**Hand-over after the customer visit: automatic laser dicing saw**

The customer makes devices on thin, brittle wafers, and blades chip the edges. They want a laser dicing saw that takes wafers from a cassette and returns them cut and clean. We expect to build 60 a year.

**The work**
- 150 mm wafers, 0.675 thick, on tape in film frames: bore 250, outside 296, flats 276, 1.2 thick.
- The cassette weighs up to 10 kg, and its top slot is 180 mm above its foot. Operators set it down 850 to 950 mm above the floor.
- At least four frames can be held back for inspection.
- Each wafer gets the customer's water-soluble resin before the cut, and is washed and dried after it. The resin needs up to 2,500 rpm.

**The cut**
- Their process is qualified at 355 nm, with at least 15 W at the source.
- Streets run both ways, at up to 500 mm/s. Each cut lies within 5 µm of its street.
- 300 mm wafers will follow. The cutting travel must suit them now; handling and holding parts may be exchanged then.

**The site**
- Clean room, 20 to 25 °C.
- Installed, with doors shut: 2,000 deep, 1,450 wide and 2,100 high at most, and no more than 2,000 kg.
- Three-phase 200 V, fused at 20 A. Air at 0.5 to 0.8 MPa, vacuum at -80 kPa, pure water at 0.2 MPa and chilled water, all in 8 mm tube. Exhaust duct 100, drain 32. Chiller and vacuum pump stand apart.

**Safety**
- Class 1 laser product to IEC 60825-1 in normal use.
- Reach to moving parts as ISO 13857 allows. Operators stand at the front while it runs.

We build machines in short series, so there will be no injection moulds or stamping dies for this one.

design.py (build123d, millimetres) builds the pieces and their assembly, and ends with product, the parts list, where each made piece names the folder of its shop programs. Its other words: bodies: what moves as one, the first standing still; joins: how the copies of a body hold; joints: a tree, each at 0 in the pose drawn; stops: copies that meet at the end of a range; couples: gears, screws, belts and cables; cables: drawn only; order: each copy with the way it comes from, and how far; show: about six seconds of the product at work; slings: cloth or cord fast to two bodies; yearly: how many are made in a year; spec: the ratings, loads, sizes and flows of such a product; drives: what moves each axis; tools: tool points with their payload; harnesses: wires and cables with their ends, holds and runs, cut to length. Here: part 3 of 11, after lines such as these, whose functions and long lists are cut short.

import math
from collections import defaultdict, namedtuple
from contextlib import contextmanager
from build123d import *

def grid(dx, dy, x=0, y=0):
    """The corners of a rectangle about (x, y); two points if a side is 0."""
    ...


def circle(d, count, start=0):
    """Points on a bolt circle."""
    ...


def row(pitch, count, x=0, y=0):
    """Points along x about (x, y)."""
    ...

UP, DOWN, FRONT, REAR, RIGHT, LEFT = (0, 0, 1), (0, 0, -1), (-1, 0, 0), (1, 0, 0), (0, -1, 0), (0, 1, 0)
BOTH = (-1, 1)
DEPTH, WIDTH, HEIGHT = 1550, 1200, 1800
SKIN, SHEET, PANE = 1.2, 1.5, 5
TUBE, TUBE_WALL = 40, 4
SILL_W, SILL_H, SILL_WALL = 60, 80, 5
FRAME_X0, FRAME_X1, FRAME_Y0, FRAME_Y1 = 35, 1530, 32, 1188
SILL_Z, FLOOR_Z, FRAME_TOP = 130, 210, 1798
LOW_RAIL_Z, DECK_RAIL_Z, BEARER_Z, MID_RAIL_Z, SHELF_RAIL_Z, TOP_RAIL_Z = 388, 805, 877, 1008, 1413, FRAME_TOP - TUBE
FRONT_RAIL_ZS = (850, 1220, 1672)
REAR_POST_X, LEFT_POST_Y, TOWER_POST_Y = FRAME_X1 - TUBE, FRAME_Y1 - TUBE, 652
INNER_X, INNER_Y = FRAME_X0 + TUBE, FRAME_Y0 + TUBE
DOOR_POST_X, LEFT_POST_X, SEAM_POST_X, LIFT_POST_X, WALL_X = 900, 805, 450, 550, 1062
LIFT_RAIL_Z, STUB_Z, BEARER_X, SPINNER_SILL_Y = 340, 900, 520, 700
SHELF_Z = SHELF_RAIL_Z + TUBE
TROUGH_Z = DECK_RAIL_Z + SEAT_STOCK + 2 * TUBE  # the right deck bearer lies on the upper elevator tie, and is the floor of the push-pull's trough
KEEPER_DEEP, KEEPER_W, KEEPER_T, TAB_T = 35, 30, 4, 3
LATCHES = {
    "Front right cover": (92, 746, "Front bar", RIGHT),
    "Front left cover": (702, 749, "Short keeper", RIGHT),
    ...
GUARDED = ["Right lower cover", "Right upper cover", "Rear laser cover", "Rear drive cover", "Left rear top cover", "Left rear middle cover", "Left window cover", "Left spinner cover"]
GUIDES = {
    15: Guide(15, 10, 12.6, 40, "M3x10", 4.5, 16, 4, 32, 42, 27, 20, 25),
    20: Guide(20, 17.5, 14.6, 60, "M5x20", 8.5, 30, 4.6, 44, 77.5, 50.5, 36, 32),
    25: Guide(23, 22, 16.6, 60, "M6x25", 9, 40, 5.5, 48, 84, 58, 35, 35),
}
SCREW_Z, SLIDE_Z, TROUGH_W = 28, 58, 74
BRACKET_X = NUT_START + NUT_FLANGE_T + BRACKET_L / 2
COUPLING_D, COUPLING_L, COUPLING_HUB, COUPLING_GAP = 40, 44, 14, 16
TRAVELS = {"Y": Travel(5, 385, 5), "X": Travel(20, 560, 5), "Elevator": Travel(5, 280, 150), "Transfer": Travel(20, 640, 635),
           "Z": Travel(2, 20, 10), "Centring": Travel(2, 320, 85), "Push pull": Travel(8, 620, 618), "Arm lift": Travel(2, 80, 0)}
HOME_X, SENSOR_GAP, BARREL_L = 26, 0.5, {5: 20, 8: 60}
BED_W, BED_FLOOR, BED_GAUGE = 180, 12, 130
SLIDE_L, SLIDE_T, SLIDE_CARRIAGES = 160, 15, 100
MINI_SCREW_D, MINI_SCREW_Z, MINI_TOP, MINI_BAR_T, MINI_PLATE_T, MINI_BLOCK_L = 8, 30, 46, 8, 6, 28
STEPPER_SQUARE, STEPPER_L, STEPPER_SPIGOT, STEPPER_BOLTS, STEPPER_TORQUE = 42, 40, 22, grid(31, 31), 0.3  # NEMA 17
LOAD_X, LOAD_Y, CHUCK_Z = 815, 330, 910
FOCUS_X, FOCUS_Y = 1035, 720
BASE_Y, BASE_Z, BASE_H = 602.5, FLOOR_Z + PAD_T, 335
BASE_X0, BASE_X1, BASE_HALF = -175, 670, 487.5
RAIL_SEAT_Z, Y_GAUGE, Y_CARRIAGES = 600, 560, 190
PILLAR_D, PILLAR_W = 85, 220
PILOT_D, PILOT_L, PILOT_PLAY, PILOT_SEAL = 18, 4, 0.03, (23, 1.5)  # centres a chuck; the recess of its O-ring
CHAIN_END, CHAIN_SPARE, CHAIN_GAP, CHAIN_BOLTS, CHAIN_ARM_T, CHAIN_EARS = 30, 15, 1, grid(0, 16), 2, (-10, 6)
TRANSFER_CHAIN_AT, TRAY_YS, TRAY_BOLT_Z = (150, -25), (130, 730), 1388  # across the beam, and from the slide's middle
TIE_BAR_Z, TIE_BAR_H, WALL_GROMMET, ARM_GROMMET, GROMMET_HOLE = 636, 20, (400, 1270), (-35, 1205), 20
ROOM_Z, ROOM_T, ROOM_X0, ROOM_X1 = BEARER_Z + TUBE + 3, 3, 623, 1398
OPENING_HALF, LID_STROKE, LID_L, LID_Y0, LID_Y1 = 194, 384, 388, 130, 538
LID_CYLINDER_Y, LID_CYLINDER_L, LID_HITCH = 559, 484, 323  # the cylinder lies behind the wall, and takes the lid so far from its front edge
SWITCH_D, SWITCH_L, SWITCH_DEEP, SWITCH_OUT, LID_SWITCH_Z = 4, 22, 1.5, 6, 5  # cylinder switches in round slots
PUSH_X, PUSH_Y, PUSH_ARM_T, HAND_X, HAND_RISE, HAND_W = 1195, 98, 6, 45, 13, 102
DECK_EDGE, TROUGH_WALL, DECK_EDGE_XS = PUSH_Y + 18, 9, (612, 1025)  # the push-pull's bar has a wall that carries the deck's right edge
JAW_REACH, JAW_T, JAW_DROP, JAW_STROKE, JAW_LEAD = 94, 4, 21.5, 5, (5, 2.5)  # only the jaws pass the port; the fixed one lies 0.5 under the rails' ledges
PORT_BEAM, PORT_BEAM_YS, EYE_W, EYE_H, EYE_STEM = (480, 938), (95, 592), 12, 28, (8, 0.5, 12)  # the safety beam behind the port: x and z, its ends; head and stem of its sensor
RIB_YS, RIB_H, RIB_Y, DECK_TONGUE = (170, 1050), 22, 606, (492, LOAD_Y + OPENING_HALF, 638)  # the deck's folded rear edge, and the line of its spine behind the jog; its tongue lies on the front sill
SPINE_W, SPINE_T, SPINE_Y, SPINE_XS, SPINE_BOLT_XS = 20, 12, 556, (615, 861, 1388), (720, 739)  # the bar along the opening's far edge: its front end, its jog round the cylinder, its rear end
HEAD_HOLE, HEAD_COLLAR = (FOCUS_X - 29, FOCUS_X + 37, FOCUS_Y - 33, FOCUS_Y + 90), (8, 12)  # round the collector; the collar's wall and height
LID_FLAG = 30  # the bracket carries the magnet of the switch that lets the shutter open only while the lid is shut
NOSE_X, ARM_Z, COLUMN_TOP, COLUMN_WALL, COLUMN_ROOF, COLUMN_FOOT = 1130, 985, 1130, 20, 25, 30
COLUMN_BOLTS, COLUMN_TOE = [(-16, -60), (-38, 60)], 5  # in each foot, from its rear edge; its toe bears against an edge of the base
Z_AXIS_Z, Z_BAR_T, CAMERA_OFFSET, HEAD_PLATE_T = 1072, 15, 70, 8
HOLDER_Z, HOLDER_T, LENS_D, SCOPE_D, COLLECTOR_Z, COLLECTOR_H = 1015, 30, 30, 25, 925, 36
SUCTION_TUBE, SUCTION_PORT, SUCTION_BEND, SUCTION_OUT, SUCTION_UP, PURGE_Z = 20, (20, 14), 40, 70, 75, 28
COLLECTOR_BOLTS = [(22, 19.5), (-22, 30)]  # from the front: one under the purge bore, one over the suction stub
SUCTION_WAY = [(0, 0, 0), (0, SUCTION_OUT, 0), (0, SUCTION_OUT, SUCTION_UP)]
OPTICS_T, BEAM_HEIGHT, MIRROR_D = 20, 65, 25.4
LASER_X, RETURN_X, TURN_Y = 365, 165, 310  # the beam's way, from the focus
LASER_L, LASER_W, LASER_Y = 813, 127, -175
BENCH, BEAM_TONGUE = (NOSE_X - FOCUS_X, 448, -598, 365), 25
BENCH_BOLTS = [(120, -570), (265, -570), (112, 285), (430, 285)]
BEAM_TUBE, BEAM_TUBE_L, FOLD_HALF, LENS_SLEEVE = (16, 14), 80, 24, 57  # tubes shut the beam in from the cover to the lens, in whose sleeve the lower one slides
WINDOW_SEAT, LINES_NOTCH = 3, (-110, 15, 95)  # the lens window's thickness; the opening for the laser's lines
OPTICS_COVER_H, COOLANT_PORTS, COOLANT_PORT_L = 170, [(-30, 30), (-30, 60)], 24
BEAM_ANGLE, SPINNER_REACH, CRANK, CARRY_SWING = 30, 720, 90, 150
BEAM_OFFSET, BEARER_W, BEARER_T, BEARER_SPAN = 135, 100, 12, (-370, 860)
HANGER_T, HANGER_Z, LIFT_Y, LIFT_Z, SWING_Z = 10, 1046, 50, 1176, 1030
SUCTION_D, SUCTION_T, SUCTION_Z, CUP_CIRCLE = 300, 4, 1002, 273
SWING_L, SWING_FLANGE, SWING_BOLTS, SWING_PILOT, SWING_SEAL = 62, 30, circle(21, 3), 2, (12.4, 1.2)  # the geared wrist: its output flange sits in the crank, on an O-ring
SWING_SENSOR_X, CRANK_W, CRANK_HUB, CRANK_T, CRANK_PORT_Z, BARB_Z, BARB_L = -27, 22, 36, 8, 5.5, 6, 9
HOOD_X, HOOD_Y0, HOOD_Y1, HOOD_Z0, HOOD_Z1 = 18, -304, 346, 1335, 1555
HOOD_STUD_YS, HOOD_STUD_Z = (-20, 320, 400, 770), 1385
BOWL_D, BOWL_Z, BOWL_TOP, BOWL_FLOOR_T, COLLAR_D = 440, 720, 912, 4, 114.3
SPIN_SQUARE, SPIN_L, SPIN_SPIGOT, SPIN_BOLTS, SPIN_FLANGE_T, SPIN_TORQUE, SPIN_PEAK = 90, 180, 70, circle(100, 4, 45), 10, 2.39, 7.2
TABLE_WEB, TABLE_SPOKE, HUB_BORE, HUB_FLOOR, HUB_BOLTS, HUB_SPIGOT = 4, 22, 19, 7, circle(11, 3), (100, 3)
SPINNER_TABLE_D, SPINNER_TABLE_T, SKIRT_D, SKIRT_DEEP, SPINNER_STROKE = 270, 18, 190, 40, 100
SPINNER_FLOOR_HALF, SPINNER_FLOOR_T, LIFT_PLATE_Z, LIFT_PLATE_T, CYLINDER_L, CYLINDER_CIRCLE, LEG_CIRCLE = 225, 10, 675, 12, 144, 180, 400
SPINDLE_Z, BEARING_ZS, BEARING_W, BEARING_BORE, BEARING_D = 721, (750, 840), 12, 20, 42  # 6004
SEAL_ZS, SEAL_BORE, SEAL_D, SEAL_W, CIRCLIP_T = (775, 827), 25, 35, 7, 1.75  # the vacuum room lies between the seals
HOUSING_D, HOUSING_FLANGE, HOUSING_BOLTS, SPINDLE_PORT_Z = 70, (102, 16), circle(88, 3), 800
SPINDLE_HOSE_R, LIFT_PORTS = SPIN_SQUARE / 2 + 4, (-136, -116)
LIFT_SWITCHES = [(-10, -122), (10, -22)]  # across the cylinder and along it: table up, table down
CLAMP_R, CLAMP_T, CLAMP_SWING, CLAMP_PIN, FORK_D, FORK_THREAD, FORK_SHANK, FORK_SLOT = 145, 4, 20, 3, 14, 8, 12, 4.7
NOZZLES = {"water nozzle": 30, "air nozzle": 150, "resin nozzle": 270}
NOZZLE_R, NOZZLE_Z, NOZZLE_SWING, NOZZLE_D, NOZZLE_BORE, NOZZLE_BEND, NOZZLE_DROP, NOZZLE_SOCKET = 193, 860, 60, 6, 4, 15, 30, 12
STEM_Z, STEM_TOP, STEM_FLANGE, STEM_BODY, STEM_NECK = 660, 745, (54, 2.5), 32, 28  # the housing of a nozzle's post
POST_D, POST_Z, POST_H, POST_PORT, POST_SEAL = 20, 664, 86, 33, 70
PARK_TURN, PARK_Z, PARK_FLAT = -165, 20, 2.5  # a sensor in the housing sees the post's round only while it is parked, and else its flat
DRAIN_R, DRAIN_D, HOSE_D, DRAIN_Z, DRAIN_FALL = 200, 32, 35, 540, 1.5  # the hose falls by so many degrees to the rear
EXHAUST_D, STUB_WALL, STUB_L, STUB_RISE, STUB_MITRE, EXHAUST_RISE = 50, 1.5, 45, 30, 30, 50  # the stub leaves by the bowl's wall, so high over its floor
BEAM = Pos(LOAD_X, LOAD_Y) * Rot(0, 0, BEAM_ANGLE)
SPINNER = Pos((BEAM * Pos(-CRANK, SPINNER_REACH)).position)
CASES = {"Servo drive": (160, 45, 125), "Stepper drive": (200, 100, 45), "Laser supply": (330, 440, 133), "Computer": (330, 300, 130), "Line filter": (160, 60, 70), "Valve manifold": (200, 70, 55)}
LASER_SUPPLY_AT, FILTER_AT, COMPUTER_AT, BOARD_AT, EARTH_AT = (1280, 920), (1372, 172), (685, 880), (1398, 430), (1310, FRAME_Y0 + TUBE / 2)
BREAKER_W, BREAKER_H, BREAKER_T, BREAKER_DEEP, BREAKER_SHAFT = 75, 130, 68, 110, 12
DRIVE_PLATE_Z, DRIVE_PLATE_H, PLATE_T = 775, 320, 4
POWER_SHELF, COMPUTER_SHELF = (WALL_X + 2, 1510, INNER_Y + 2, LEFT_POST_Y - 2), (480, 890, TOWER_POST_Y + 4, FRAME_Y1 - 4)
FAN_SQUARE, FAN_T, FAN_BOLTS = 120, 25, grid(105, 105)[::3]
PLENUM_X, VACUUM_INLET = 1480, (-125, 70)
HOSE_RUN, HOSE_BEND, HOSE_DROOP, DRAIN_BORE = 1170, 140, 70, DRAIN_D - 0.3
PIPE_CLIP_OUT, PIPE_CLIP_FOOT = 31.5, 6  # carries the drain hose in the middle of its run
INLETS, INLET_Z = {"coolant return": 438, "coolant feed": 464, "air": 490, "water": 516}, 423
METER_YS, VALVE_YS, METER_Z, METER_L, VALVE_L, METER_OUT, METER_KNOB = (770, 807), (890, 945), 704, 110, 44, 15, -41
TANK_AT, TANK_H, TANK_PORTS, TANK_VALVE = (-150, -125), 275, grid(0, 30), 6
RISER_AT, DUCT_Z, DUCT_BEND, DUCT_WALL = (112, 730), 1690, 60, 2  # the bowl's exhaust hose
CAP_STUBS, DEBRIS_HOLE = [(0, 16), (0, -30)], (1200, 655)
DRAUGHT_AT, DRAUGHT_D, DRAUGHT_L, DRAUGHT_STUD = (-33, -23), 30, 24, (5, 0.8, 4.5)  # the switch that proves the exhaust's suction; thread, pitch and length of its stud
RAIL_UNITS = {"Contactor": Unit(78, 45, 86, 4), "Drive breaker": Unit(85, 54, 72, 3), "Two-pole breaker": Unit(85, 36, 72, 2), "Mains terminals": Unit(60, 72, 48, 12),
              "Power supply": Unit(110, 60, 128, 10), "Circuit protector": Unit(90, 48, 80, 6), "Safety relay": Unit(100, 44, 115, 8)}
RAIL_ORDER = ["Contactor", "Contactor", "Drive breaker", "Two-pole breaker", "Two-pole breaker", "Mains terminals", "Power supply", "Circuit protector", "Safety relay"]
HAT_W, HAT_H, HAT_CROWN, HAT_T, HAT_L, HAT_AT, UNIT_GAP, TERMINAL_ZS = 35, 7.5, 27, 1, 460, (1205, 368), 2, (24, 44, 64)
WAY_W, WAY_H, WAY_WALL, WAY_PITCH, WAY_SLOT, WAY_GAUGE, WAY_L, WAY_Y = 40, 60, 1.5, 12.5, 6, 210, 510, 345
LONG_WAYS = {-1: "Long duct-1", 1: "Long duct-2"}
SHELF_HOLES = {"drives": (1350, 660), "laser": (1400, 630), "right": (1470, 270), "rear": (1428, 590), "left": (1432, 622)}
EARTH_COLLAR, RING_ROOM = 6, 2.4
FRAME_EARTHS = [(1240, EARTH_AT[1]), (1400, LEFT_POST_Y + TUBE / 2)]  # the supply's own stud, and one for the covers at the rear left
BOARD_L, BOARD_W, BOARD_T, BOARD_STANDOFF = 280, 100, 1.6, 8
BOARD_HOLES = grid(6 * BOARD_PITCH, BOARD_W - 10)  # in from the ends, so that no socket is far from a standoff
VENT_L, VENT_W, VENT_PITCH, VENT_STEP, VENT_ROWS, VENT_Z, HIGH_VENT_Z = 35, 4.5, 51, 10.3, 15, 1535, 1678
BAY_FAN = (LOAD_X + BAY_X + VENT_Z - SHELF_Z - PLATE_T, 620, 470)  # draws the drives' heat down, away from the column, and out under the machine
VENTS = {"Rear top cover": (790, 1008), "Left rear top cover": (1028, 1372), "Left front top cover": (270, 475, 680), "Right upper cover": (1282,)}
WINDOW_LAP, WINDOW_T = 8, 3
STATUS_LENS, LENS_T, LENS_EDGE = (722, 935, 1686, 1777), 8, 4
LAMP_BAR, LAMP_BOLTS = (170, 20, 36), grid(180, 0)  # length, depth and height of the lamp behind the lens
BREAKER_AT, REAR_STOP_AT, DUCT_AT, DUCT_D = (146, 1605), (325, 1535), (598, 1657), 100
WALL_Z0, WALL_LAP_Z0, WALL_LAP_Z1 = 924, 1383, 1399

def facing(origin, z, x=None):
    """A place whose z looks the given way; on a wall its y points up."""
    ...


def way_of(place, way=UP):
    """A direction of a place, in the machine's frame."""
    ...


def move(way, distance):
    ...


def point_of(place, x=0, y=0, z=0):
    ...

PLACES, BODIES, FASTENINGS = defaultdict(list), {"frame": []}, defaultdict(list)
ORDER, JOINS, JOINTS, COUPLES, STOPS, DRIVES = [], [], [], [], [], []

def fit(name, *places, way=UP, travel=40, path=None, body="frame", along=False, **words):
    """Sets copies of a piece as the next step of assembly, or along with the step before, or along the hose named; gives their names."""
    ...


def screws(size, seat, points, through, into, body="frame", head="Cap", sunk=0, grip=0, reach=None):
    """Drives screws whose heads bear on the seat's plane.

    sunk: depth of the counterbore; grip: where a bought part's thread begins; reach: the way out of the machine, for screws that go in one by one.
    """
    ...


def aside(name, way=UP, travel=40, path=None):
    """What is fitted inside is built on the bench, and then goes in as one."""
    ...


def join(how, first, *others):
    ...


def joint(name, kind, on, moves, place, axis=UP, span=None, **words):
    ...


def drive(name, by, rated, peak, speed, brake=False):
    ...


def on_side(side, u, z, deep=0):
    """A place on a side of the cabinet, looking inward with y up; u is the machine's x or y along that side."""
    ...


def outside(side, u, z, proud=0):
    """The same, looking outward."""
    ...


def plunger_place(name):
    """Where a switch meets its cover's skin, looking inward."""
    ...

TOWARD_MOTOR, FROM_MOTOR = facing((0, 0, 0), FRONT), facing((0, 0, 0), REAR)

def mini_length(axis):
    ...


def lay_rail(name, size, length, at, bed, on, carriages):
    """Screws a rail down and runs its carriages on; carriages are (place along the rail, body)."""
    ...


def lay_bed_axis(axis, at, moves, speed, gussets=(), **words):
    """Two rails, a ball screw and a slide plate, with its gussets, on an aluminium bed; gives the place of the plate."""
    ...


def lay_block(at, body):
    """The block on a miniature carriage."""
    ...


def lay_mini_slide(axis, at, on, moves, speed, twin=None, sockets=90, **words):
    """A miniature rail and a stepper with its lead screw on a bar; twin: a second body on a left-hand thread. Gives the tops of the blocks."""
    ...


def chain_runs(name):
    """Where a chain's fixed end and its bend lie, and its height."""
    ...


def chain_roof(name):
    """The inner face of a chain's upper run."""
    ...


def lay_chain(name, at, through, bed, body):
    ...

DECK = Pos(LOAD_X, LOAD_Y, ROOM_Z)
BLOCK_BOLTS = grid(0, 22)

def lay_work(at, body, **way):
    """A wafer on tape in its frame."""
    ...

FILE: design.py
def lay_lid():
    """The lid runs in a guide at each edge."""
    def lay_guide(y, turn, way):
        at = Pos((ROOM_X0 + ROOM_X1) / 2, y, ROOM_Z) * Rot(0, 0, turn)
        fit("Lid guide", at, way=way, travel=ROOM_X1 - ROOM_X0)
        screws("M3x8", at * Pos(0, 3.5, 5), row(340, 3), "Lid guide", "Deck", head="Countersunk")

    lay_guide(LID_Y0, 180, UP)
    edge = ROOM_X0 + LID_STROKE
    slider = Pos(edge + LID_HITCH, LID_CYLINDER_Y, ROOM_Z) * Rot(0, 0, 180)
    barrel = slider * Pos(LID_STROKE / 2, 0)
    cylinder = [fit("Lid cylinder", barrel), fit("Lid slider", slider, body="lid", along=True)]
    for end in BOTH:
        join("clamp", cylinder[0], fit("Cylinder switch", facing((barrel.position.X + end * LID_STROKE / 2, LID_CYLINDER_Y + 13, ROOM_Z + LID_SWITCH_Z), LEFT, REAR), way=REAR, travel=LID_CYLINDER_L))
    screws("M3x12", barrel * Pos(0, 0, 9), grid(LID_CYLINDER_L - 10, 0), "Lid cylinder", "Deck")
    with aside("lid", path=[move(LEFT, 6), move(UP, 40)]):
        lid, bracket = fit("Lid", Pos(edge, LID_Y0, ROOM_Z + 1), body="lid"), fit("Lid bracket", slider, body="lid")
        join("weld", lid, bracket)
        join("glue", bracket, fit("Switch actuator", slider * facing((0, -LID_FLAG, 23.5), RIGHT), way=DOWN, body="lid"))
    screws("M4x8", slider * Pos(0, 0, 32), grid(26, 0), "Lid bracket", "Lid slider", "lid", grip=2)
    lay_guide(LID_Y1, 0, REAR)
    switch = Pos(slider.position.X - LID_STROKE, RIB_Y, ROOM_Z + SPINE_T)
    fit("Sill switch", switch)
    screws("M3x12", switch * Rot(180, 0, 0) * Pos(0, 0, 7.5), grid(22, 0), "Deck spine", "Sill switch", sunk=SPINE_T - 7.5, grip=7.5)
    joint("lid", "slide", "frame", "lid", slider, REAR, (0, LID_STROKE))
    STOPS.extend({"joint": "lid", "at": end, "between": cylinder[::-1]} for end in (0, LID_STROKE))
    drive("lid", cylinder, 100, 120, 300)


def lay_push_pull():
    at = facing((PUSH_X, PUSH_Y, TROUGH_Z + MINI_BAR_T), UP, FRONT)
    with aside("push pull drive", REAR, 1100):
        fit("Push pull bar", at)
        top, = lay_mini_slide("Push pull", at, "frame", "push pull", 120, sockets=0)
    screws("M4x12", at * Pos(0, 0, -4.2), row(260, 3, 334, 11.5), "Push pull bar", "Deck bearer", sunk=4.2, reach=[])
    screws("M3x10", Pos(0, DECK_EDGE + 4, ROOM_Z), [(x, 0) for x in DECK_EDGE_XS], "Deck", "Push pull bar", reach=[])
    fit("Port sensor", *[Pos(PORT_BEAM[0], y, ROOM_Z - ROOM_T) * Rot(0, 0, turn) for y, turn in zip(PORT_BEAM_YS, (180, 0))])
    hand = top * Pos(HAND_X, PUSH_Y - LOAD_Y, HAND_RISE)
    with aside("gripper"):
        gripper = [fit("Gripper", hand, body="push pull"), fit("Gripper jaw", hand, body="jaw", along=True)]
        fit("Push arm", top, body="push pull")
        fit("Gripper cover", hand * Pos(0, 0, PUSH_ARM_T + SKIN), body="push pull")
        screws("M4x12", hand * Pos(-5, 0, PUSH_ARM_T + SKIN), grid(18, 0), ["Gripper cover", "Push arm"], "Gripper", "push pull", "Button", grip=PUSH_ARM_T + SKIN)
    screws("M4x12", top * Pos(0, 0, PUSH_ARM_T), BLOCK_BOLTS, "Push arm", "Slide block", "push pull", "Button")
    joint("gripper", "slide", "push pull", "jaw", hand * Pos(14, 0, -12), DOWN, (0, JAW_STROKE))
    STOPS.extend({"joint": "gripper", "at": end, "between": gripper[::-1]} for end in (0, JAW_STROKE))
    drive("gripper", gripper, 30, 40, 50)


def lay_deck():
    with aside("deck", REAR, 1200):
        deck = fit("Deck", DECK)
        join("weld", deck, fit("Deck spine", Pos(SPINE_XS[0], SPINE_Y, ROOM_Z)), fit("Light collar", Pos(*middle_of(HEAD_HOLE), ROOM_Z)))  # stitched
        screws("M4x12", Pos(0, SPINE_Y, ROOM_Z + SPINE_T - 3), [(x, 0) for x in SPINE_BOLT_XS], "Deck spine", "Deck", sunk=3)
        join("glue", deck, fit("Deck window", DECK))
        lay_lid()
    join("glue", "Deck window-1", fit("Glazing frame", DECK * Pos(0, 0, WINDOW_T), path=[move(UP, 160), move(FRONT, 100), move(RIGHT, 1200)]))
    screws("M4x8", Pos(0, 0, ROOM_Z), row(400, 3, 970, LEFT_POST_Y - TUBE / 2), "Deck", "Deck bearer", head="Button", reach=[])
    screws("M4x12", Pos(0, 0, ROOM_Z), [point_of(PLACES["Sill post"][1])[:2]], ["Deck", "Front sill"], "Sill post", head="Button")


# ---- Layout: column, head and optics -------------------------------------------------------------------------------

COLUMN, COLUMN_BACK = Pos(LOAD_X, BASE_Y, RAIL_SEAT_Z), LOAD_X + BASE_X1
Z_AXIS = facing((NOSE_X - Z_BAR_T, FOCUS_Y, Z_AXIS_Z), FRONT, DOWN)
OPTICS = Pos(FOCUS_X, FOCUS_Y, COLUMN_TOP + OPTICS_T)
PURGE_PORT = facing((0, -30, PURGE_Z), RIGHT, REAR)
HEAD = Z_AXIS * Pos(GUIDES[15].length / 2 + TRAVELS["Z"].drawn, 0, MINI_TOP)


def lay_head():
    length = mini_length("Z")
    with aside("head", FRONT):
        fit("Z bar", Z_AXIS)
        lay_mini_slide("Z", Z_AXIS, "frame", "head", 20)
        second = Z_AXIS * Pos(length / 2, CAMERA_OFFSET)
        lay_rail("Z rail", 15, length, second, "Z bar", "frame", [(0, "head")])
        lay_block(second, "head")
    screws("M6x25", Z_AXIS, grid(40, 0, length / 2, CAMERA_OFFSET / 2), "Z bar", "Column")
    fit("Head bracket", HEAD, way=FRONT, body="head")
    screws("M4x12", HEAD * Pos(0, 0, HEAD_PLATE_T - 2), BLOCK_BOLTS + grid(0, 22, 0, CAMERA_OFFSET), "Head bracket", "Slide block", "head", sunk=2)
    for name, y, d in (("Focusing lens", FOCUS_Y, LENS_D), ("Microscope", FOCUS_Y - CAMERA_OFFSET, SCOPE_D)):
        fit(name, Pos(FOCUS_X, y, HOLDER_Z), travel=80, body="head")
        fit("Set screw M4x8", facing((FOCUS_X - d / 2 - 8, y, HOLDER_Z - HOLDER_T / 2), FRONT), way=FRONT, travel=20, body="head")
    mouth = Pos(FOCUS_X, FOCUS_Y, COLLECTOR_Z)
    with aside("collector", FRONT, 80):
        collector = fit("Debris collector", mouth, body="head")
        fit("Lens window", mouth * Pos(0, 0, COLLECTOR_H - WINDOW_SEAT), body="head")
        screws("M4x6", mouth * Pos(0, 0, COLLECTOR_H), grid(MIRROR_D + 6.2, 0), [], "Debris collector", "head", "Button")  # their heads lap the window's rim
        join("glue", collector, fit("Suction stub", mouth * Pos(0, *SUCTION_PORT), way=LEFT, body="head"))
        join("press", "Suction stub-1", fit("Hose cuff", mouth * Pos(0, *SUCTION_PORT) * Pos(SUCTION_WAY[-1]), body="head"))
        fit("Elbow 4", mouth * PURGE_PORT, way=RIGHT, travel=10, body="head")
    screws("M4x30", facing((HEAD.position.X - 30, FOCUS_Y, COLLECTOR_Z), FRONT), COLLECTOR_BOLTS, "Debris collector", "Head bracket", "head", sunk=30)


def lay_optics():
    fit("Optical plate", OPTICS)
    laser = OPTICS * Pos(LASER_X, LASER_Y)
    fit("Laser head", laser)
    screws("M6x20", laser * Pos(0, 0, 10), grid(LASER_W + 16, LASER_L - 80), "Laser head", "Optical plate")
    for x, y, turn in ((LASER_X, TURN_Y, 225), (RETURN_X, TURN_Y, 315), (RETURN_X, 0, 135)):
        at = OPTICS * Pos(x, y) * Rot(0, 0, turn)
        fit("Mirror mount", at)
        screws("M5x16", at * Pos(-42, 0, 8), grid(0, 18), "Mirror mount", "Optical plate")
    for name, y in (("Shutter", 245), ("Attenuator", 180), ("Beam expander", 95)):
        fit(name, OPTICS * Pos(RETURN_X, y))
        screws("M5x16", OPTICS * Pos(RETURN_X, y, 8), grid(64, 0), name, "Optical plate")
    fit("Optics wall", OPTICS, travel=200)
    for seat in (facing((BENCH[0] - SHEET, 300, -10), FRONT), facing((BENCH[1] - 30, BENCH[2] - SHEET, -10), RIGHT)):
        screws("M4x8", OPTICS * seat, [(0, 0)], "Optics wall", "Optical plate", head="Button")


def lay_column():
    """The column hangs by its two eyes until it is bolted against the edge of its pads; the optics follow on their plate."""
    with aside("column", path=[move(UP, 10), move(REAR, 700)]):
        fit("Column", COLUMN)
        lay_head()
        lay_drive_plate()
    screws("M12x50", COLUMN * Pos(BASE_X1, 0, COLUMN_FOOT), [(x, side * (BASE_HALF - PILLAR_W / 2 + y)) for side in BOTH for x, y in COLUMN_BOLTS], "Column", "Base")
    with aside("optics", path=[move(UP, 16), move(REAR, 700)]):
        lay_optics()
    screws("M6x25", OPTICS * Pos(0, 0, -9), BENCH_BOLTS, "Optical plate", "Column", sunk=9)
    join("glue", "Optical plate-1", fit("Beam tube", OPTICS * Pos(0, 0, 8 - OPTICS_T - BEAM_TUBE_L), travel=100))
    with aside("fold", path=[move(FRONT, 300), move(DOWN, 60), move(RIGHT, 900)]):
        join("glue", fit("Fold block", OPTICS), fit("Beam tube", OPTICS * Pos(FOLD_HALF - 5, 0, BEAM_HEIGHT) * FROM_MOTOR, way=REAR))
    screws("M5x16", OPTICS * Pos(35, 0, 8), grid(0, 30), "Fold block", "Optical plate")


def lay_optics_cover():
    """It goes on and off through the left side, along the harnesses behind it."""
    x0, x1, y0, y1 = BENCH
    fit("Optics cover", OPTICS * Pos(*middle_of(BENCH), OPTICS_COVER_H - 18) * Rot(180, 0, 0), way=LEFT, travel=1100)
    for seat in (facing((x0 + 60, y1 + SHEET, -10), LEFT), facing((x1 + SHEET, y0 + 60, -10), REAR)):
        screws("M4x8", OPTICS * seat, [(0, 0)], "Optics cover", "Optical plate", head="Button")


# ---- Layout: transfer and spinner ----------------------------------------------------------------------------------

TRANSFER = BEAM * facing((BEAM_OFFSET, SPINNER_REACH - BRACKET_X - TRAVELS["Transfer"].drawn, SHELF_RAIL_Z - BEARER_T - BED_FLOOR), DOWN, LEFT)
BED_FRONT = BEAM_OFFSET - BED_W / 2
ARM = BEAM * Pos(0, SPINNER_REACH)

TRANSFER_CHAIN = ARM * Pos(*TRANSFER_CHAIN_AT, TRANSFER.position.Z - SLIDE_Z - SLIDE_T - CHAIN_GAP - chain_runs("Transfer chain")[2]) * Rot(0, 0, 90)
CYLINDER_FOOT_Z = LIFT_PLATE_Z - CYLINDER_L - 7 - SPINNER_STROKE
CYLINDER_LEG_H = CYLINDER_FOOT_Z - FLOOR_Z - SPINNER_FLOOR_T
SPINDLE_PORT = facing((1 - HOUSING_D / 2, 0, SPINDLE_PORT_Z - LIFT_PLATE_Z - LIFT_PLATE_T), FRONT, DOWN)
CRANK_PORTS = [facing((0, side * CRANK_HUB / 2, CRANK_PORT_Z), (0, side, 0)) for side in BOTH]
SWING_PORT = facing((0, 0, -SWING_L), DOWN, LEFT)
EXHAUST_TURN = math.degrees(math.atan2(RISER_AT[1] - SPINNER.position.Y, RISER_AT[0] - SPINNER.position.X))
EXHAUST_PORT = Rot(0, 0, EXHAUST_TURN) * facing((BOWL_D / 2 - 10, 0, EXHAUST_RISE), FRONT)
PARK_SENSOR = Rot(0, 0, PARK_TURN) * facing((POST_D / 2 + SENSOR_GAP, 0, PARK_Z), REAR)
FORK_SEATS = [Rot(0, 0, turn) * facing((SPINNER_TABLE_D / 2 - 1, 0, -SPINNER_TABLE_T / 2), REAR) for turn in range(0, 360, 90)]


def lay_arm():
    fit("Arm hanger", ARM * Pos(BED_FRONT, 0, HANGER_Z), body="transfer")
    join("snap", "Arm hanger-1", fit("Arm grommet", ARM * facing((BED_FRONT, *ARM_GROMMET), FRONT), way=way_of(ARM, FRONT), body="transfer"))
    at = ARM * facing((BED_FRONT - HANGER_T - MINI_BAR_T, LIFT_Y, LIFT_Z), FRONT, DOWN)
    fit("Arm lift bar", at, way=way_of(at), body="transfer")
    screws("M4x12", at * Pos(0, 0, -4.2), grid(40, 0, mini_length("Arm lift") / 2), "Arm lift bar", "Arm hanger", "transfer", sunk=4.2)
    top, = lay_mini_slide("Arm lift", at, "transfer", "arm", 30, sockets=-90)
    swing, crank, pad = ARM * Pos(0, 0, SWING_Z), ARM * Pos(0, 0, SUCTION_Z + SUCTION_T), ARM * Pos(-CRANK, 0, SUCTION_Z)
    cups = [Pos(pad.position) * Rot(0, 0, turn) * Pos(CUP_CIRCLE / 2, 0) for turn in range(45, 360, 90)]
    with aside("hand", way_of(at), 100):
        fit("Arm bracket", swing, body="arm")
        motor = [fit("Swing motor case", swing * Rot(180, 0, 0), body="arm"), fit("Swing motor shaft", swing * Rot(180, 0, 0), body="pad", along=True)]
        screws("M3x6", swing * Rot(180, 0, 0) * Pos(0, 0, 2.5), STEPPER_BOLTS, "Arm bracket", "Swing motor case", "arm", sunk=3.5, grip=2.5, head="Button")
        fit("Elbow 4", swing * Rot(180, 0, 0) * SWING_PORT, travel=10, body="arm")
        fit("Slide sensor", crank * Pos(SWING_SENSOR_X, 0, 2 * CRANK_T + SENSOR_GAP), body="arm")
        fit("Stem O-ring", crank * Pos(0, 0, 2 * CRANK_T - SWING_PILOT - SWING_SEAL[1] / 2), way=DOWN, body="pad")
        fit("Arm crank", crank, way=DOWN, body="pad")
        screws("M3x12", crank * Pos(0, 0, CRANK_T) * Rot(180, 0, 0), SWING_BOLTS, "Arm crank", "Swing motor shaft", "pad", sunk=CRANK_T, grip=CRANK_T - SWING_PILOT)
        for outlet_place in CRANK_PORTS:
            fit("Fitting 4", crank * outlet_place, way=way_of(crank * outlet_place), travel=10, body="pad")
        fit("Suction pad", pad, way=DOWN, body="pad")
        screws("M4x12", pad * Rot(180, 0, 0), grid(40, 0, 20), "Suction pad", "Arm crank", "pad", "Button")
        fit("Suction cup", *cups, way=DOWN, body="pad")
        fit("Cup tee", *[cup * Pos(0, 0, SUCTION_T) for cup in cups], travel=10, body="pad")
    screws("M4x12", top * Pos(0, 0, 6), BLOCK_BOLTS, "Arm bracket", "Slide block", "arm", sunk=4)
    joint("arm swing", "hinge", "arm", "pad", swing, span=(0, 180))
    drive("arm swing", motor, 3.5, 8.3, 90)  # the reducer's ratings, at 750 rpm of the motor
    fit("Arm cover", ARM * Pos(BED_FRONT, 0, HANGER_Z), way=way_of(at), travel=100, body="transfer")
    for side in BOTH:
        screws("M4x8", ARM * Pos(BED_FRONT - HANGER_T / 2, side * (SLIDE_L / 2 + SKIN), HANGER_Z + 85) * Rot(-side * 90, 0, 0), grid(0, 120), "Arm cover", "Arm hanger", "transfer", "Button")


def lay_transfer():
    across, along = way_of(BEAM, FRONT), way_of(BEAM, LEFT)
    studs = [BEAM * facing((BED_FRONT, y, HOOD_STUD_Z), FRONT) for y in HOOD_STUD_YS]
    with aside("transfer drive", path=[move(DOWN, 5), move(along, 1300)]):
        fit("Transfer bed", TRANSFER)
        plate = lay_bed_axis("Transfer", TRANSFER, "transfer", 500, after={"arm swing": CARRY_SWING})
        fit("Hood standoff", *studs, way=across)
        fit("Transfer chain end", TRANSFER_CHAIN, way=DOWN, body="transfer")
        screws("M4x8", TRANSFER_CHAIN * facing((-CHAIN_END / 2, 0, chain_roof("Transfer chain")), DOWN), CHAIN_BOLTS, "Transfer chain end", "Slide plate", "transfer", "Button", grip=chain_runs("Transfer chain")[2] + CHAIN_GAP - chain_roof("Transfer chain"))
        with aside("chain tray", path=[move(DOWN, 20), move(way_of(BEAM, REAR), 130)]):
            fit("Chain tray", BEAM * Pos(BED_FRONT + BED_W, 0, TRAY_BOLT_Z))
            lay_chain("Transfer chain", TRANSFER_CHAIN, [], "Chain tray", "frame")
        screws("M4x8", BEAM * facing((BED_FRONT + BED_W + 2, sum(TRAY_YS) / 2, TRAY_BOLT_Z), REAR), grid(480, 0), "Chain tray", "Transfer bed", head="Button")
    screws("M6x25", TRANSFER * Pos(0, 0, -BED_FLOOR - BEARER_T) * Rot(180, 0, 0), grid(600, 84, 360), "Beam bearer", "Transfer bed")
    with aside("arm", path=[move(across, 30), move(along, -630), move(FRONT, 1100)]):
        lay_arm()
    screws("M6x20", Pos(plate.position) * Rot(0, 0, BEAM_ANGLE) * facing((-BED_W / 2 - HANGER_T, 0, -SLIDE_T / 2), FRONT), row(100, 2), "Arm hanger", "Slide plate", "transfer")
    face = BEAM * Pos(HOOD_X, 0, HOOD_STUD_Z)
    fit("Transfer fascia", face, path=[move(across, 2), move(along, -1300)])
    for name, path, seats in (("Hood extension", [move(across, 2), move(along, 700)], HOOD_STUD_YS[2:]), ("Transfer hood", [move(across, 2), move(FRONT, 1100)], HOOD_STUD_YS[:2])):
        fit(name, face, path=path)
        screws("M4x8", face * Pos(-SKIN, 0) * TOWARD_MOTOR, [(-y, 0) for y in seats], [name, "Transfer fascia"], "Hood standoff", head="Button", grip=SKIN + 2)


def lay_spindle():
    under = SPINNER * Pos(0, 0, LIFT_PLATE_Z)
    shaft = fit("Spinner shaft", SPINNER * Pos(0, 0, SPINDLE_Z), body="spinner")
    housing = fit("Spindle housing", under * Pos(0, 0, LIFT_PLATE_T), way=DOWN, travel=150, body="spinner lift")
    for z, way in zip(SEAL_ZS, (DOWN, UP)):  # the lips face the air
        join("press", housing, fit("Spindle seal", SPINNER * facing((0, 0, z), way), way=way, travel=100, body="spinner lift"))
    for z, way in zip(BEARING_ZS, (DOWN, UP)):
        join("press", housing, fit("Spindle bearing outer", SPINNER * Pos(0, 0, z), way=way, travel=80, body="spinner lift"))
        join("press", shaft, fit("Spindle bearing inner", SPINNER * Pos(0, 0, z), body="spinner", along=True))
    join("snap", housing, fit("Spindle circlip", SPINNER * Pos(0, 0, BEARING_ZS[1] + BEARING_W), travel=60, body="spinner lift"))
    fit("Elbow 4", under * Pos(0, 0, LIFT_PLATE_T) * SPINDLE_PORT, way=FRONT, travel=10, body="spinner lift")
    coupling = fit("Coupling", under * Pos(0, 0, COUPLING_GAP), way=DOWN, travel=60, body="spinner")
    fit("Lift plate", under, way=DOWN, body="spinner lift")
    screws("M6x25", under * Pos(0, 0, LIFT_PLATE_T + HOUSING_FLANGE[1]), HOUSING_BOLTS, "Spindle housing", "Lift plate", "spinner lift")
    motor = [fit("Spin motor case", under * Rot(0, 0, 180), way=DOWN, body="spinner lift"), fit("Spin motor shaft", under, body="spinner", along=True)]
    screws("M6x20", under * Pos(0, 0, -SPIN_FLANGE_T) * Rot(180, 0, 0), SPIN_BOLTS, "Spin motor case", "Lift plate", "spinner lift")
    join("clamp", coupling, shaft, motor[1])
    joint("spinner", "hinge", "spinner lift", "spinner", SPINNER * Pos(0, 0, BEARING_ZS[0]))
    drive("spinner", motor, SPIN_TORQUE, SPIN_PEAK, 18000)
    for turn in (0, 120, 240):
        at = under * Rot(0, 0, turn) * Pos(CYLINDER_CIRCLE / 2, 0)
        fit("Lift cylinder", at, way=DOWN, body="spinner lift")
        fit("Lift rod", at * Pos(0, 0, CYLINDER_FOOT_Z - LIFT_PLATE_Z), along=True)
        screws("M6x20", at * Pos(0, 0, LIFT_PLATE_T), grid(32.5, 32.5)[::3], "Lift plate", "Lift cylinder", "spinner lift", grip=LIFT_PLATE_T)
        fit("Elbow 4" if turn == 240 else "Tee 4", *[at * facing((23.5, 0, z), REAR) for z in LIFT_PORTS], way=way_of(at, REAR), travel=10, body="spinner lift")
        for x, z in LIFT_SWITCHES * (turn == 0):
            join("clamp", "Lift cylinder-1", fit("Cylinder switch", at * facing((x, -23.5, z), RIGHT, DOWN), way=DOWN, travel=CYLINDER_L + z + SWITCH_L, body="spinner lift"))
        fit("Cylinder leg", at * Pos(0, 0, FLOOR_Z + SPINNER_FLOOR_T - LIFT_PLATE_Z), way=DOWN)
    joint("spinner lift", "slide", "frame", "spinner lift", under * Pos(CYLINDER_CIRCLE / 2, 0), span=(-SPINNER_STROKE, 0))
    STOPS.extend({"joint": "spinner lift", "at": end, "between": ["Lift cylinder-1", "Lift rod-1"]} for end in (-SPINNER_STROKE, 0))
    drive("spinner lift", ["Lift rod-1", "Lift cylinder-1"], 1200, 1440, 100)


def lay_bowl():
    floor = SPINNER * Pos(0, 0, BOWL_Z)
    flanges = {name: SPINNER * Rot(0, 0, turn) * Pos(NOZZLE_R, 0, STEM_Z) for name, turn in NOZZLES.items()}
    join("weld", fit("Bowl floor", floor), fit("Bowl collar", floor), *fit("Stem housing", *flanges.values(), way=DOWN), fit("Drain stub", floor * Pos(0, DRAIN_R), way=DOWN),
         fit("Bowl wall", floor), *fit("Bowl leg", *[SPINNER * Pos(*p, FLOOR_Z + SPINNER_FLOOR_T) for p in circle(LEG_CIRCLE, 3, 60)], way=DOWN))  # TIG, tight all round
    join("weld", "Bowl wall-1", fit("Exhaust stub", floor * EXHAUST_PORT, way=way_of(EXHAUST_PORT, DOWN), travel=50))
    for name, flange in flanges.items():
        parked = flange * Rot(0, 0, -NOZZLE_SWING / 2)
        stem = parked * Pos(0, 0, POST_Z - STEM_Z)
        motor = [fit("Stepper case", flange, way=DOWN), fit("Stepper shaft", parked, body=name, along=True)]
        for x, y in STEPPER_BOLTS[::3]:
            screws("M3x6", flange * Pos(0, 0, STEM_FLANGE[1]), [(x, y)], "Stem housing", "Stepper case", head="Button", grip=STEM_FLANGE[1], reach=[move(way_of(flange, LEFT), y), move(way_of(flange, REAR), 100)])
        with aside(name, travel=100):
            post = fit("Nozzle post", stem, body=name)
            join("weld", post, fit("Nozzle", flange * Pos(0, 0, NOZZLE_Z - STEM_Z) * Rot(0, 0, 180 - NOZZLE_SWING), body=name))
            fit("Post O-ring", stem * Pos(0, 0, POST_SEAL), body=name, in_place="opened")
        fit("Set screw M4x8", stem * Pos(10, 0, 8) * FROM_MOTOR, way=way_of(stem, REAR), travel=15, body=name)
        fit("Fitting 6", stem * Pos(POST_D / 2 - 2, 0, POST_PORT) * FROM_MOTOR, way=way_of(stem, REAR), travel=15, body=name)
        fit("Slide sensor", flange * PARK_SENSOR, way=way_of(flange * PARK_SENSOR), travel=15)
        joint(name, "hinge", "frame", name, flange, span=(0, NOZZLE_SWING), after={"spinner lift": -SPINNER_STROKE})
        drive(name, motor, STEPPER_TORQUE, 0.4, 60)


def lay_frame_clamps(top):
    """Four pendulums: their weights fly out, and their noses close on the frame's flats."""
    for k, seat in enumerate(FORK_SEATS, 1):
        name, at = f"frame clamp {k}", top * seat
        pivot = at * Pos(0, 0, CLAMP_R - SPINNER_TABLE_D / 2 + 1) * Rot(0, -90, 0)
        fork = fit("Clamp fork", at, way=way_of(at), travel=20, body="spinner")
        join("glue", "Spinner table-1", fork)  # screwed in until its slot stands upright, in thread-locking adhesive
        clamp = fit("Frame clamp", pivot, way=way_of(at), travel=20, body=name)
        join("press", fork, fit("Clamp pin", pivot * Pos(0, 0, -6), way=way_of(pivot), travel=20, body="spinner"))
        joint(name, "hinge", "spinner", name, pivot, span=(0, CLAMP_SWING), holds_by="load")  # its weight opens it, the spin shuts it
        STOPS.extend([{"joint": name, "at": 0, "between": [clamp, fork]}, {"joint": name, "at": CLAMP_SWING, "between": [clamp, "Film frame-1"]}])


def lay_spinner():
    floor, top = SPINNER * Pos(0, 0, FLOOR_Z), SPINNER * Pos(0, 0, CHUCK_Z)
    with aside("spinner", path=[move(UP, 25), move(RIGHT, 25), move(REAR, 1500)]):
        lay_spindle()
        with aside("drip tray", DOWN):
            middle = Pos(SPINNER.position.X, (SPINNER_SILL_Y + LEFT_POST_Y - 1) / 2, FLOOR_Z + SPINNER_FLOOR_T)
            join("weld", fit("Spinner floor", floor), *[fit("Drip rim", middle * Rot(0, 0, turn)) for turn in (0, 180)])
            join("weld", "Drip rim-1", "Drip rim-2")
        with aside("bowl", travel=700):
            lay_bowl()
        screws("M6x20", floor * Rot(180, 0, 0), circle(CYLINDER_CIRCLE, 3) + circle(LEG_CIRCLE, 3, 60), "Spinner floor", ["Cylinder leg", "Bowl leg"], head="Countersunk")
        hub = top * Pos(0, 0, -SPINNER_TABLE_T)
        fit("Spinner skirt", hub, travel=70, body="spinner")
        screws("M3x12", hub * Pos(0, 0, -2), HUB_BOLTS, "Spinner skirt", "Spinner shaft", "spinner")
        fit("Chuck O-ring", hub * Pos(0, 0, HUB_SPIGOT[1] - PILOT_SEAL[1] / 2), body="spinner")
        table = fit("Spinner table", top, body="spinner")
        screws("M5x16", top * Pos(0, 0, -9), circle(166, 4, 45), "Spinner table", "Spinner skirt", "spinner", sunk=9)
        join("glue", "Spinner skirt-1", *ORDER[-1]["put"])  # thread-locking adhesive
        join("glue", table, fit("Porous plate", top, body="spinner"))
        lay_frame_clamps(top)
        lay_work(top * Rot(0, 0, 180), "spinner")
        join("rests", table, "Dicing tape-1")  # at work, vacuum holds it
    for x, out in ((-70, FRONT), (180, REAR)):
        screws("M5x16", Pos(SPINNER.position.X + x, 0, FLOOR_Z + SPINNER_FLOOR_T), [(0, SPINNER_SILL_Y + SILL_W / 2), (0, LEFT_POST_Y - 9)], "Spinner floor", ["Spinner sill", "Long sill"], reach=[move(UP, 30), move(out, 1100)])
    join("rests", "Bowl wall-1", fit("Splash ring", SPINNER * Pos(0, 0, BOWL_TOP), path=[move(UP, 45), move(LEFT, 600)]))
    fit("Drain clip", SPINNER * Pos(0, DRAIN_R, BOWL_Z - 35), path=[move(DOWN, 40), move(LEFT, 300)])


# ---- Layout: electrics and services --------------------------------------------------------------------------------

PLENUM = outside("rear", *DUCT_AT, PLENUM_X - DEPTH)
DRAUGHT_PORT = Pos(*DRAUGHT_AT, -PLATE_T) * Rot(0, 180, 0)
SHELF_TOP = SHELF_Z + PLATE_T
CROSS_WAY_Y = WAY_Y - (WAY_L - WAY_W) / 2


def lay_cases(name, places, plate):
    """Cases with a fixing lug at each end."""
    fit(name, *places, way=way_of(places[0]))
    for at in places:
        screws("M4x6", at * Pos(0, 0, 2), grid(CASES[name][0] + 12, 0), name, plate, head="Button")


def lay_drive_plate():
    half = BASE_HALF - PILLAR_W
    at = facing((LOAD_X + BASE_X1 - PILLAR_D, BASE_Y, DRIVE_PLATE_Z), REAR)
    fit("Drive plate", at, way=REAR, travel=100)
    for side in BOTH:
        screws("M5x12", at * Pos(side * (half - PLATE_T), 0, 28) * Rot(0, -side * 90, 0), grid(0, 240), "Drive plate", "Column")
    lay_cases("Servo drive", [at * Pos(*p, PLATE_T) * Rot(0, 0, 90) for p in row(75, 6, 0, 62)], "Drive plate")
    lay_cases("Stepper drive", [at * Pos(*p, PLATE_T) for p in row(240, 2, 0, -96)], "Drive plate")
    bar = facing((LOAD_X + BASE_X1, BASE_Y, TIE_BAR_Z), REAR)
    fit("Tie bar", bar, way=REAR)
    screws("M5x12", bar * Pos(0, 0, TAB_T), grid(2 * half + 42, 0), "Tie bar", "Column")


def lay_fan(at, shelf, way=UP):
    """A fan on an angle bracket; the place lies on its axis and looks out through the vent."""
    with aside(f"fan {len(PLACES['Fan']) + 1}", way):
        fit("Fan bracket", at)
        fit("Fan", at, way=way_of(at))
        screws("M4x30", at * Pos(0, 0, FAN_T), FAN_BOLTS, "Fan", "Fan bracket")
    screws("M4x8", at * Pos(0, SHELF_Z + 2 * PLATE_T - VENT_Z, -20) * Rot(-90, 0, 0), grid(70, 0), "Fan bracket", shelf, head="Button")


def shelf_place(shelf):
    return Pos(sum(shelf[:2]) / 2, sum(shelf[2:]) / 2, SHELF_Z)


def lay_switchgear():
    """A rail with its units, in a U of wiring ducts."""
    x, y = HAT_AT
    rail = fit("Top-hat rail", Pos(x, y, SHELF_TOP))
    screws("M4x6", Pos(x, y, SHELF_TOP + HAT_T), grid(0, HAT_L - 40), "Top-hat rail", "Power shelf", head="Button")
    y -= HAT_L / 2 - UNIT_GAP
    for name in RAIL_ORDER:
        y += RAIL_UNITS[name].width + UNIT_GAP
        join("snap", rail, fit(name, Pos(x, y - RAIL_UNITS[name].width / 2, SHELF_TOP)))
    ways = [("Long duct", WAY_L, Pos(x + side * WAY_GAUGE / 2, WAY_Y, SHELF_TOP) * Rot(0, 0, 90)) for side in LONG_WAYS] + [("Cross duct", WAY_GAUGE - WAY_W, Pos(x, CROSS_WAY_Y, SHELF_TOP))]
    for name, length, at in ways:
        fit(name, at, travel=WAY_H + 10)
        screws("M4x6", at * Pos(0, 0, WAY_WALL), grid(length - 60, 0, 0, -10), name, "Power shelf", head="Button")


def lay_board():
    board = Pos(*BOARD_AT, SHELF_TOP) * Rot(0, 0, 90)
    fit("Board standoff", *[board * Pos(*p) for p in BOARD_HOLES])
    fit("Interlock board", board * Pos(0, 0, BOARD_STANDOFF))
    screws("M3x6", board * Pos(0, 0, BOARD_STANDOFF + BOARD_T), BOARD_HOLES, "Interlock board", "Board standoff", grip=BOARD_T, head="Button")


def close_wiring():
    """What goes on when the wires are in."""
    for stud, rings, out in zip(PLACES["Earth stud"], (2, 1, 2), (RIGHT, RIGHT, LEFT)):
        fit("Earth nut", stud * Pos(0, 0, EARTH_COLLAR + rings * RING_ROOM / 2), path=[move(UP, 15), move(out, 100)])
    for name in ("Long duct", "Cross duct"):
        for k, duct in enumerate(PLACES[name], 1):
            join("snap", f"{name}-{k}", fit(f"{name} lid", duct * Pos(0, 0, WAY_H), path=[move(UP, 85), move(RIGHT, 700)]))


def lay_cover_switches():
    for name in GUARDED:
        at = plunger_place(name)
        fit("Cover switch", at, way=way_of(at, DOWN), travel=30)


def lay_status_lamp():
    at = Pos(FRAME_X0 + TUBE / 2, middle_of(STATUS_LENS)[0], FRONT_RAIL_ZS[2] + TUBE) * Rot(0, 0, 90)
    fit("Status lamp", at, way=FRONT)
    screws("M4x8", at * Pos(0, 0, 3), LAMP_BOLTS, "Status lamp", "Front tie", reach=[move(FRONT, 60)])


def lay_electrics():
    top = Pos(0, 0, SHELF_TOP)
    join("weld", "Right tie-1", *fit("Earth stud", Pos(*EARTH_AT, SHELF_Z), Pos(*FRAME_EARTHS[0], SHELF_Z)))
    join("weld", "Left rear tie-2", fit("Earth stud", Pos(*FRAME_EARTHS[1], MID_RAIL_Z + TUBE)))
    with aside("power shelf", path=[move(UP, 63), move(REAR, 600)]):
        fit("Power shelf", shelf_place(POWER_SHELF))
        join("snap", "Power shelf-1", *fit("Shelf grommet", *[top * Pos(*p, -PLATE_T) for p in SHELF_HOLES.values()]))
        lay_cases("Laser supply", [top * Pos(*LASER_SUPPLY_AT)], "Power shelf")
        lay_cases("Line filter", [top * Pos(*FILTER_AT) * Rot(0, 0, 90)], "Power shelf")
        lay_switchgear()
        breaker = outside("rear", *BREAKER_AT, -BREAKER_DEEP)
        fit("Breaker bracket", breaker)
        screws("M4x8", breaker * Pos(0, SHELF_Z + 2 * PLATE_T - BREAKER_AT[1], -20) * Rot(-90, 0, 0), grid(60, 0), "Breaker bracket", "Power shelf", head="Button")
        fit("Main breaker", breaker, way=REAR)
        screws("M4x30", breaker * Pos(0, 0, 26), grid(25, 110), "Main breaker", "Breaker bracket", sunk=42)
        for y in VENTS["Rear top cover"]:
            lay_fan(outside("rear", y, VENT_Z, -55), "Power shelf")
    screws("M4x8", top, [(x, y) for x in (WALL_X + 12, REAR_POST_X + 12) for y in (INNER_Y + 20, LEFT_POST_Y - 15)], "Power shelf", "Rear tie", head="Button", reach=[move(UP, 270), move(REAR, 600)])
    duct = PLENUM
    with aside("exhaust", path=[move(UP, 1), move(FRONT, 75), move(UP, 400)]):
        spigot, bracket = fit("Exhaust spigot", duct), fit("Exhaust bracket", duct, way=FRONT)
        join("weld", spigot, bracket, fit("Exhaust mesh", duct * Pos(0, 0, DEPTH - PLENUM_X - 3), way=REAR))
        join("weld", bracket, *[fit(name, duct * Pos(*p), way=FRONT) for name, p in zip(("Exhaust stub", "Debris stub"), CAP_STUBS)])
        join("press", "Debris stub-1", fit("Hose cuff", duct * facing((*CAP_STUBS[1], -STUB_L), DOWN), way=FRONT))
        fit("Exhaust switch", duct * DRAUGHT_PORT, way=FRONT, travel=70)
        fit("Bulkhead union", duct * Pos(*VACUUM_INLET), way=REAR)
    screws("M4x8", duct * Pos(-60, SHELF_Z + 2 * PLATE_T - DUCT_AT[1], -20) * Rot(-90, 0, 0), grid(110, 0, -60), "Exhaust bracket", "Power shelf", head="Button")
    with aside("computer shelf", path=[move(UP, 2), move(FRONT, 200), move(LEFT, 700)]):
        fit("Computer shelf", shelf_place(COMPUTER_SHELF))
        lay_cases("Computer", [top * Pos(*COMPUTER_AT)], "Computer shelf")
        lay_fan(outside("left", VENTS["Left front top cover"][-1], VENT_Z, -55), "Computer shelf")
    screws("M4x8", top, [(770, TOWER_POST_Y + TUBE / 2), (510, LEFT_POST_Y + TUBE / 2)], "Computer shelf", ["Tower tie", "Left front tie"], head="Button", reach=[move(UP, 200), move(LEFT, 700)])


def lay_services():
    panel = on_side("left", 135, (LOW_RAIL_Z + MID_RAIL_Z + TUBE) / 2, WIDTH - LEFT_POST_Y)
    with aside("air panel", path=[move(RIGHT, 2), move(UP, 1500)]):
        fit("Air panel", panel)
        lay_cases("Valve manifold", [panel * Pos(0, -170, PLATE_T) * Rot(0, 0, 90)], "Air panel")
        fit("Air regulator", panel * Pos(0, 120, PLATE_T), way=way_of(panel))
        screws("M4x6", panel * Pos(0, 120, PLATE_T + 2), grid(56, 0), "Air regulator", "Air panel", head="Button")
    screws("M4x8", panel * Pos(0, 0, PLATE_T), grid(60, MID_RAIL_Z - LOW_RAIL_Z)[::3], "Air panel", "Left front tie", head="Button")
    x = LEFT_POST_X + TUBE / 2
    post = facing((x, LEFT_POST_Y, DRAIN_Z + drain_rise(x - SPINNER.position.X)), RIGHT) * Rot(0, 0, -DRAIN_FALL)
    fit("Pipe clip", post, path=[move(RIGHT, 2), move(REAR, 60), move(LEFT, 120)])
    screws("M4x12", post * Pos(0, 0, PIPE_CLIP_FOOT), [(0, 0)], "Pipe clip", "Door post", sunk=PIPE_CLIP_OUT - PIPE_CLIP_FOOT - HOSE_D / 2 + 2, reach=[move(REAR, 60), move(LEFT, 120)])
    well = SPINNER * Pos(*TANK_AT, FLOOR_Z + SPINNER_FLOOR_T)
    pan = fit("Tank cradle", well, path=[move(UP, 25), move(FRONT, 400)])
    screws("M4x8", well * Pos(0, 0, SKIN), [(-50, -50), (50, 50)], "Tank cradle", "Spinner floor", head="Button", reach=[move(UP, 50), move(FRONT, 400)])
    join("rests", pan, fit("Resin tank", well * Pos(0, 0, SKIN), path=[move(UP, 50), move(FRONT, 400)]))
    for name in ("Rear bottom cover", "Rear drive cover"):
        at = on_side("rear", (INNER_Y + LEFT_POST_Y) / 2, LATCHES[name][1], KEEPER_DEEP)
        fit("Rear rail", at, way=REAR, travel=60)
        for side in BOTH:
            screws("M4x8", at * Pos(side * ((LEFT_POST_Y - INNER_Y) / 2 - PLATE_T), 0, 17) * Rot(0, -side * 90, 0), grid(0, 30), "Rear rail", "Rear post", reach=[move(UP, 60), move(REAR, 80)])
    lay_fan(facing(BAY_FAN, DOWN, LEFT), "Base", REAR)


def lay_fluid_panels():
    """The unions at the rear, and the flow meters and liquid valves behind the hatch."""
    at = outside("rear", sum(INLETS.values()) / len(INLETS), INLET_Z, -KEEPER_DEEP)
    fit("Inlet plate", at, way=REAR)
    screws("M4x8", at * Pos(0, -50, TAB_T), grid(70, 0), "Inlet plate", "Rear rail", head="Button")
    fit("Bulkhead union", *[outside("rear", y, INLET_Z, TAB_T - KEEPER_DEEP) for y in INLETS.values()], way=REAR)
    at = facing((INNER_X, TOWER_POST_Y, METER_Z), REAR)
    with aside("meter panel", path=[move(REAR, 2), move(LEFT, 60), move(FRONT, 200)]):
        fit("Meter panel", at)
        for name, ys in (("Flow meter", METER_YS), ("Liquid valve", VALVE_YS)):
            fit(name, *[facing((INNER_X, y, METER_Z), FRONT) for y in ys], way=FRONT)
            screws("M4x12", at * Pos(0, 0, TAB_T), [p for y in ys for p in grid(0, 28, y - TOWER_POST_Y)], "Meter panel", name, head="Button", grip=TAB_T)
    screws("M4x8", at * Pos(TUBE / 2, 0, TAB_T), grid(0, 70)[::-1], "Meter panel", "Tower post", reach=[move(DOWN, 120), move(LEFT, 60), move(FRONT, 200)])


def exhaust_way():
    """The bowl's exhaust hose: up the tower's corner, and below the roof to the spigot. It has no low point: what it draws in runs back to the bowl."""
    start, end = point_of(SPINNER * Pos(0, 0, BOWL_Z) * EXHAUST_PORT, z=-15), point_of(PLENUM, *CAP_STUBS[0], -15)
    return [tuple(start), (*RISER_AT, start[2]), (*RISER_AT, DUCT_Z), (WALL_X + 80, RISER_AT[1], DUCT_Z), (end[0] - 90, *end[1:]), tuple(end)]


def lay_exhaust():
    way = exhaust_way()
    hose = fit("Exhaust hose", Pos(), in_place="threaded")
    for k, (end, out) in enumerate(((way[0], way_of(EXHAUST_PORT, DOWN)), (way[-1], FRONT)), 1):
        join("press", hose, f"Exhaust stub-{k}")
        join("clamp", hose, fit("Exhaust clip", facing(end, out) * Pos(0, 0, 10), along=hose))


def lay_drain():
    at = SPINNER * Pos(0, DRAIN_R, DRAIN_Z) * Rot(0, 0, 1)
    hose = fit("Drain hose", at, in_place="threaded")
    join("press", hose, "Drain stub-1")
    join("clamp", hose, "Drain clip-1")
    join("clamp", hose, fit("Drain clip", at * hose_end() * Pos(0, 0, -13) * Rot(0, 0, 90), way=way_of(at * hose_end()), travel=60))
    join("press", hose, fit("Drain union", at * hose_end(), way=way_of(at * hose_end()), travel=60))


def drain_rise(x):
    """The height of the drain hose over the top of its end bend, so far behind the stub."""
    fall = math.radians(DRAIN_FALL)
    return (HOSE_RUN - x) * math.tan(fall) + HOSE_BEND * (1 / math.cos(fall) - 1)


def hose_end():
    """The drain hose's free end, looking out of it."""
    return Pos(HOSE_RUN, 0, -HOSE_BEND) * Rot(0, HOSE_DROOP, 0) * Pos(25, 0, HOSE_BEND) * Rot(0, 90, 0)


# ---- Layout: partitions, panes, covers and doors -------------------------------------------------------------------

WALL = facing((WALL_X, (INNER_Y + LEFT_POST_Y) / 2, WALL_LAP_Z0), FRONT)


def middle_of(opening):
    return sum(opening[:2]) / 2, sum(opening[2:]) / 2
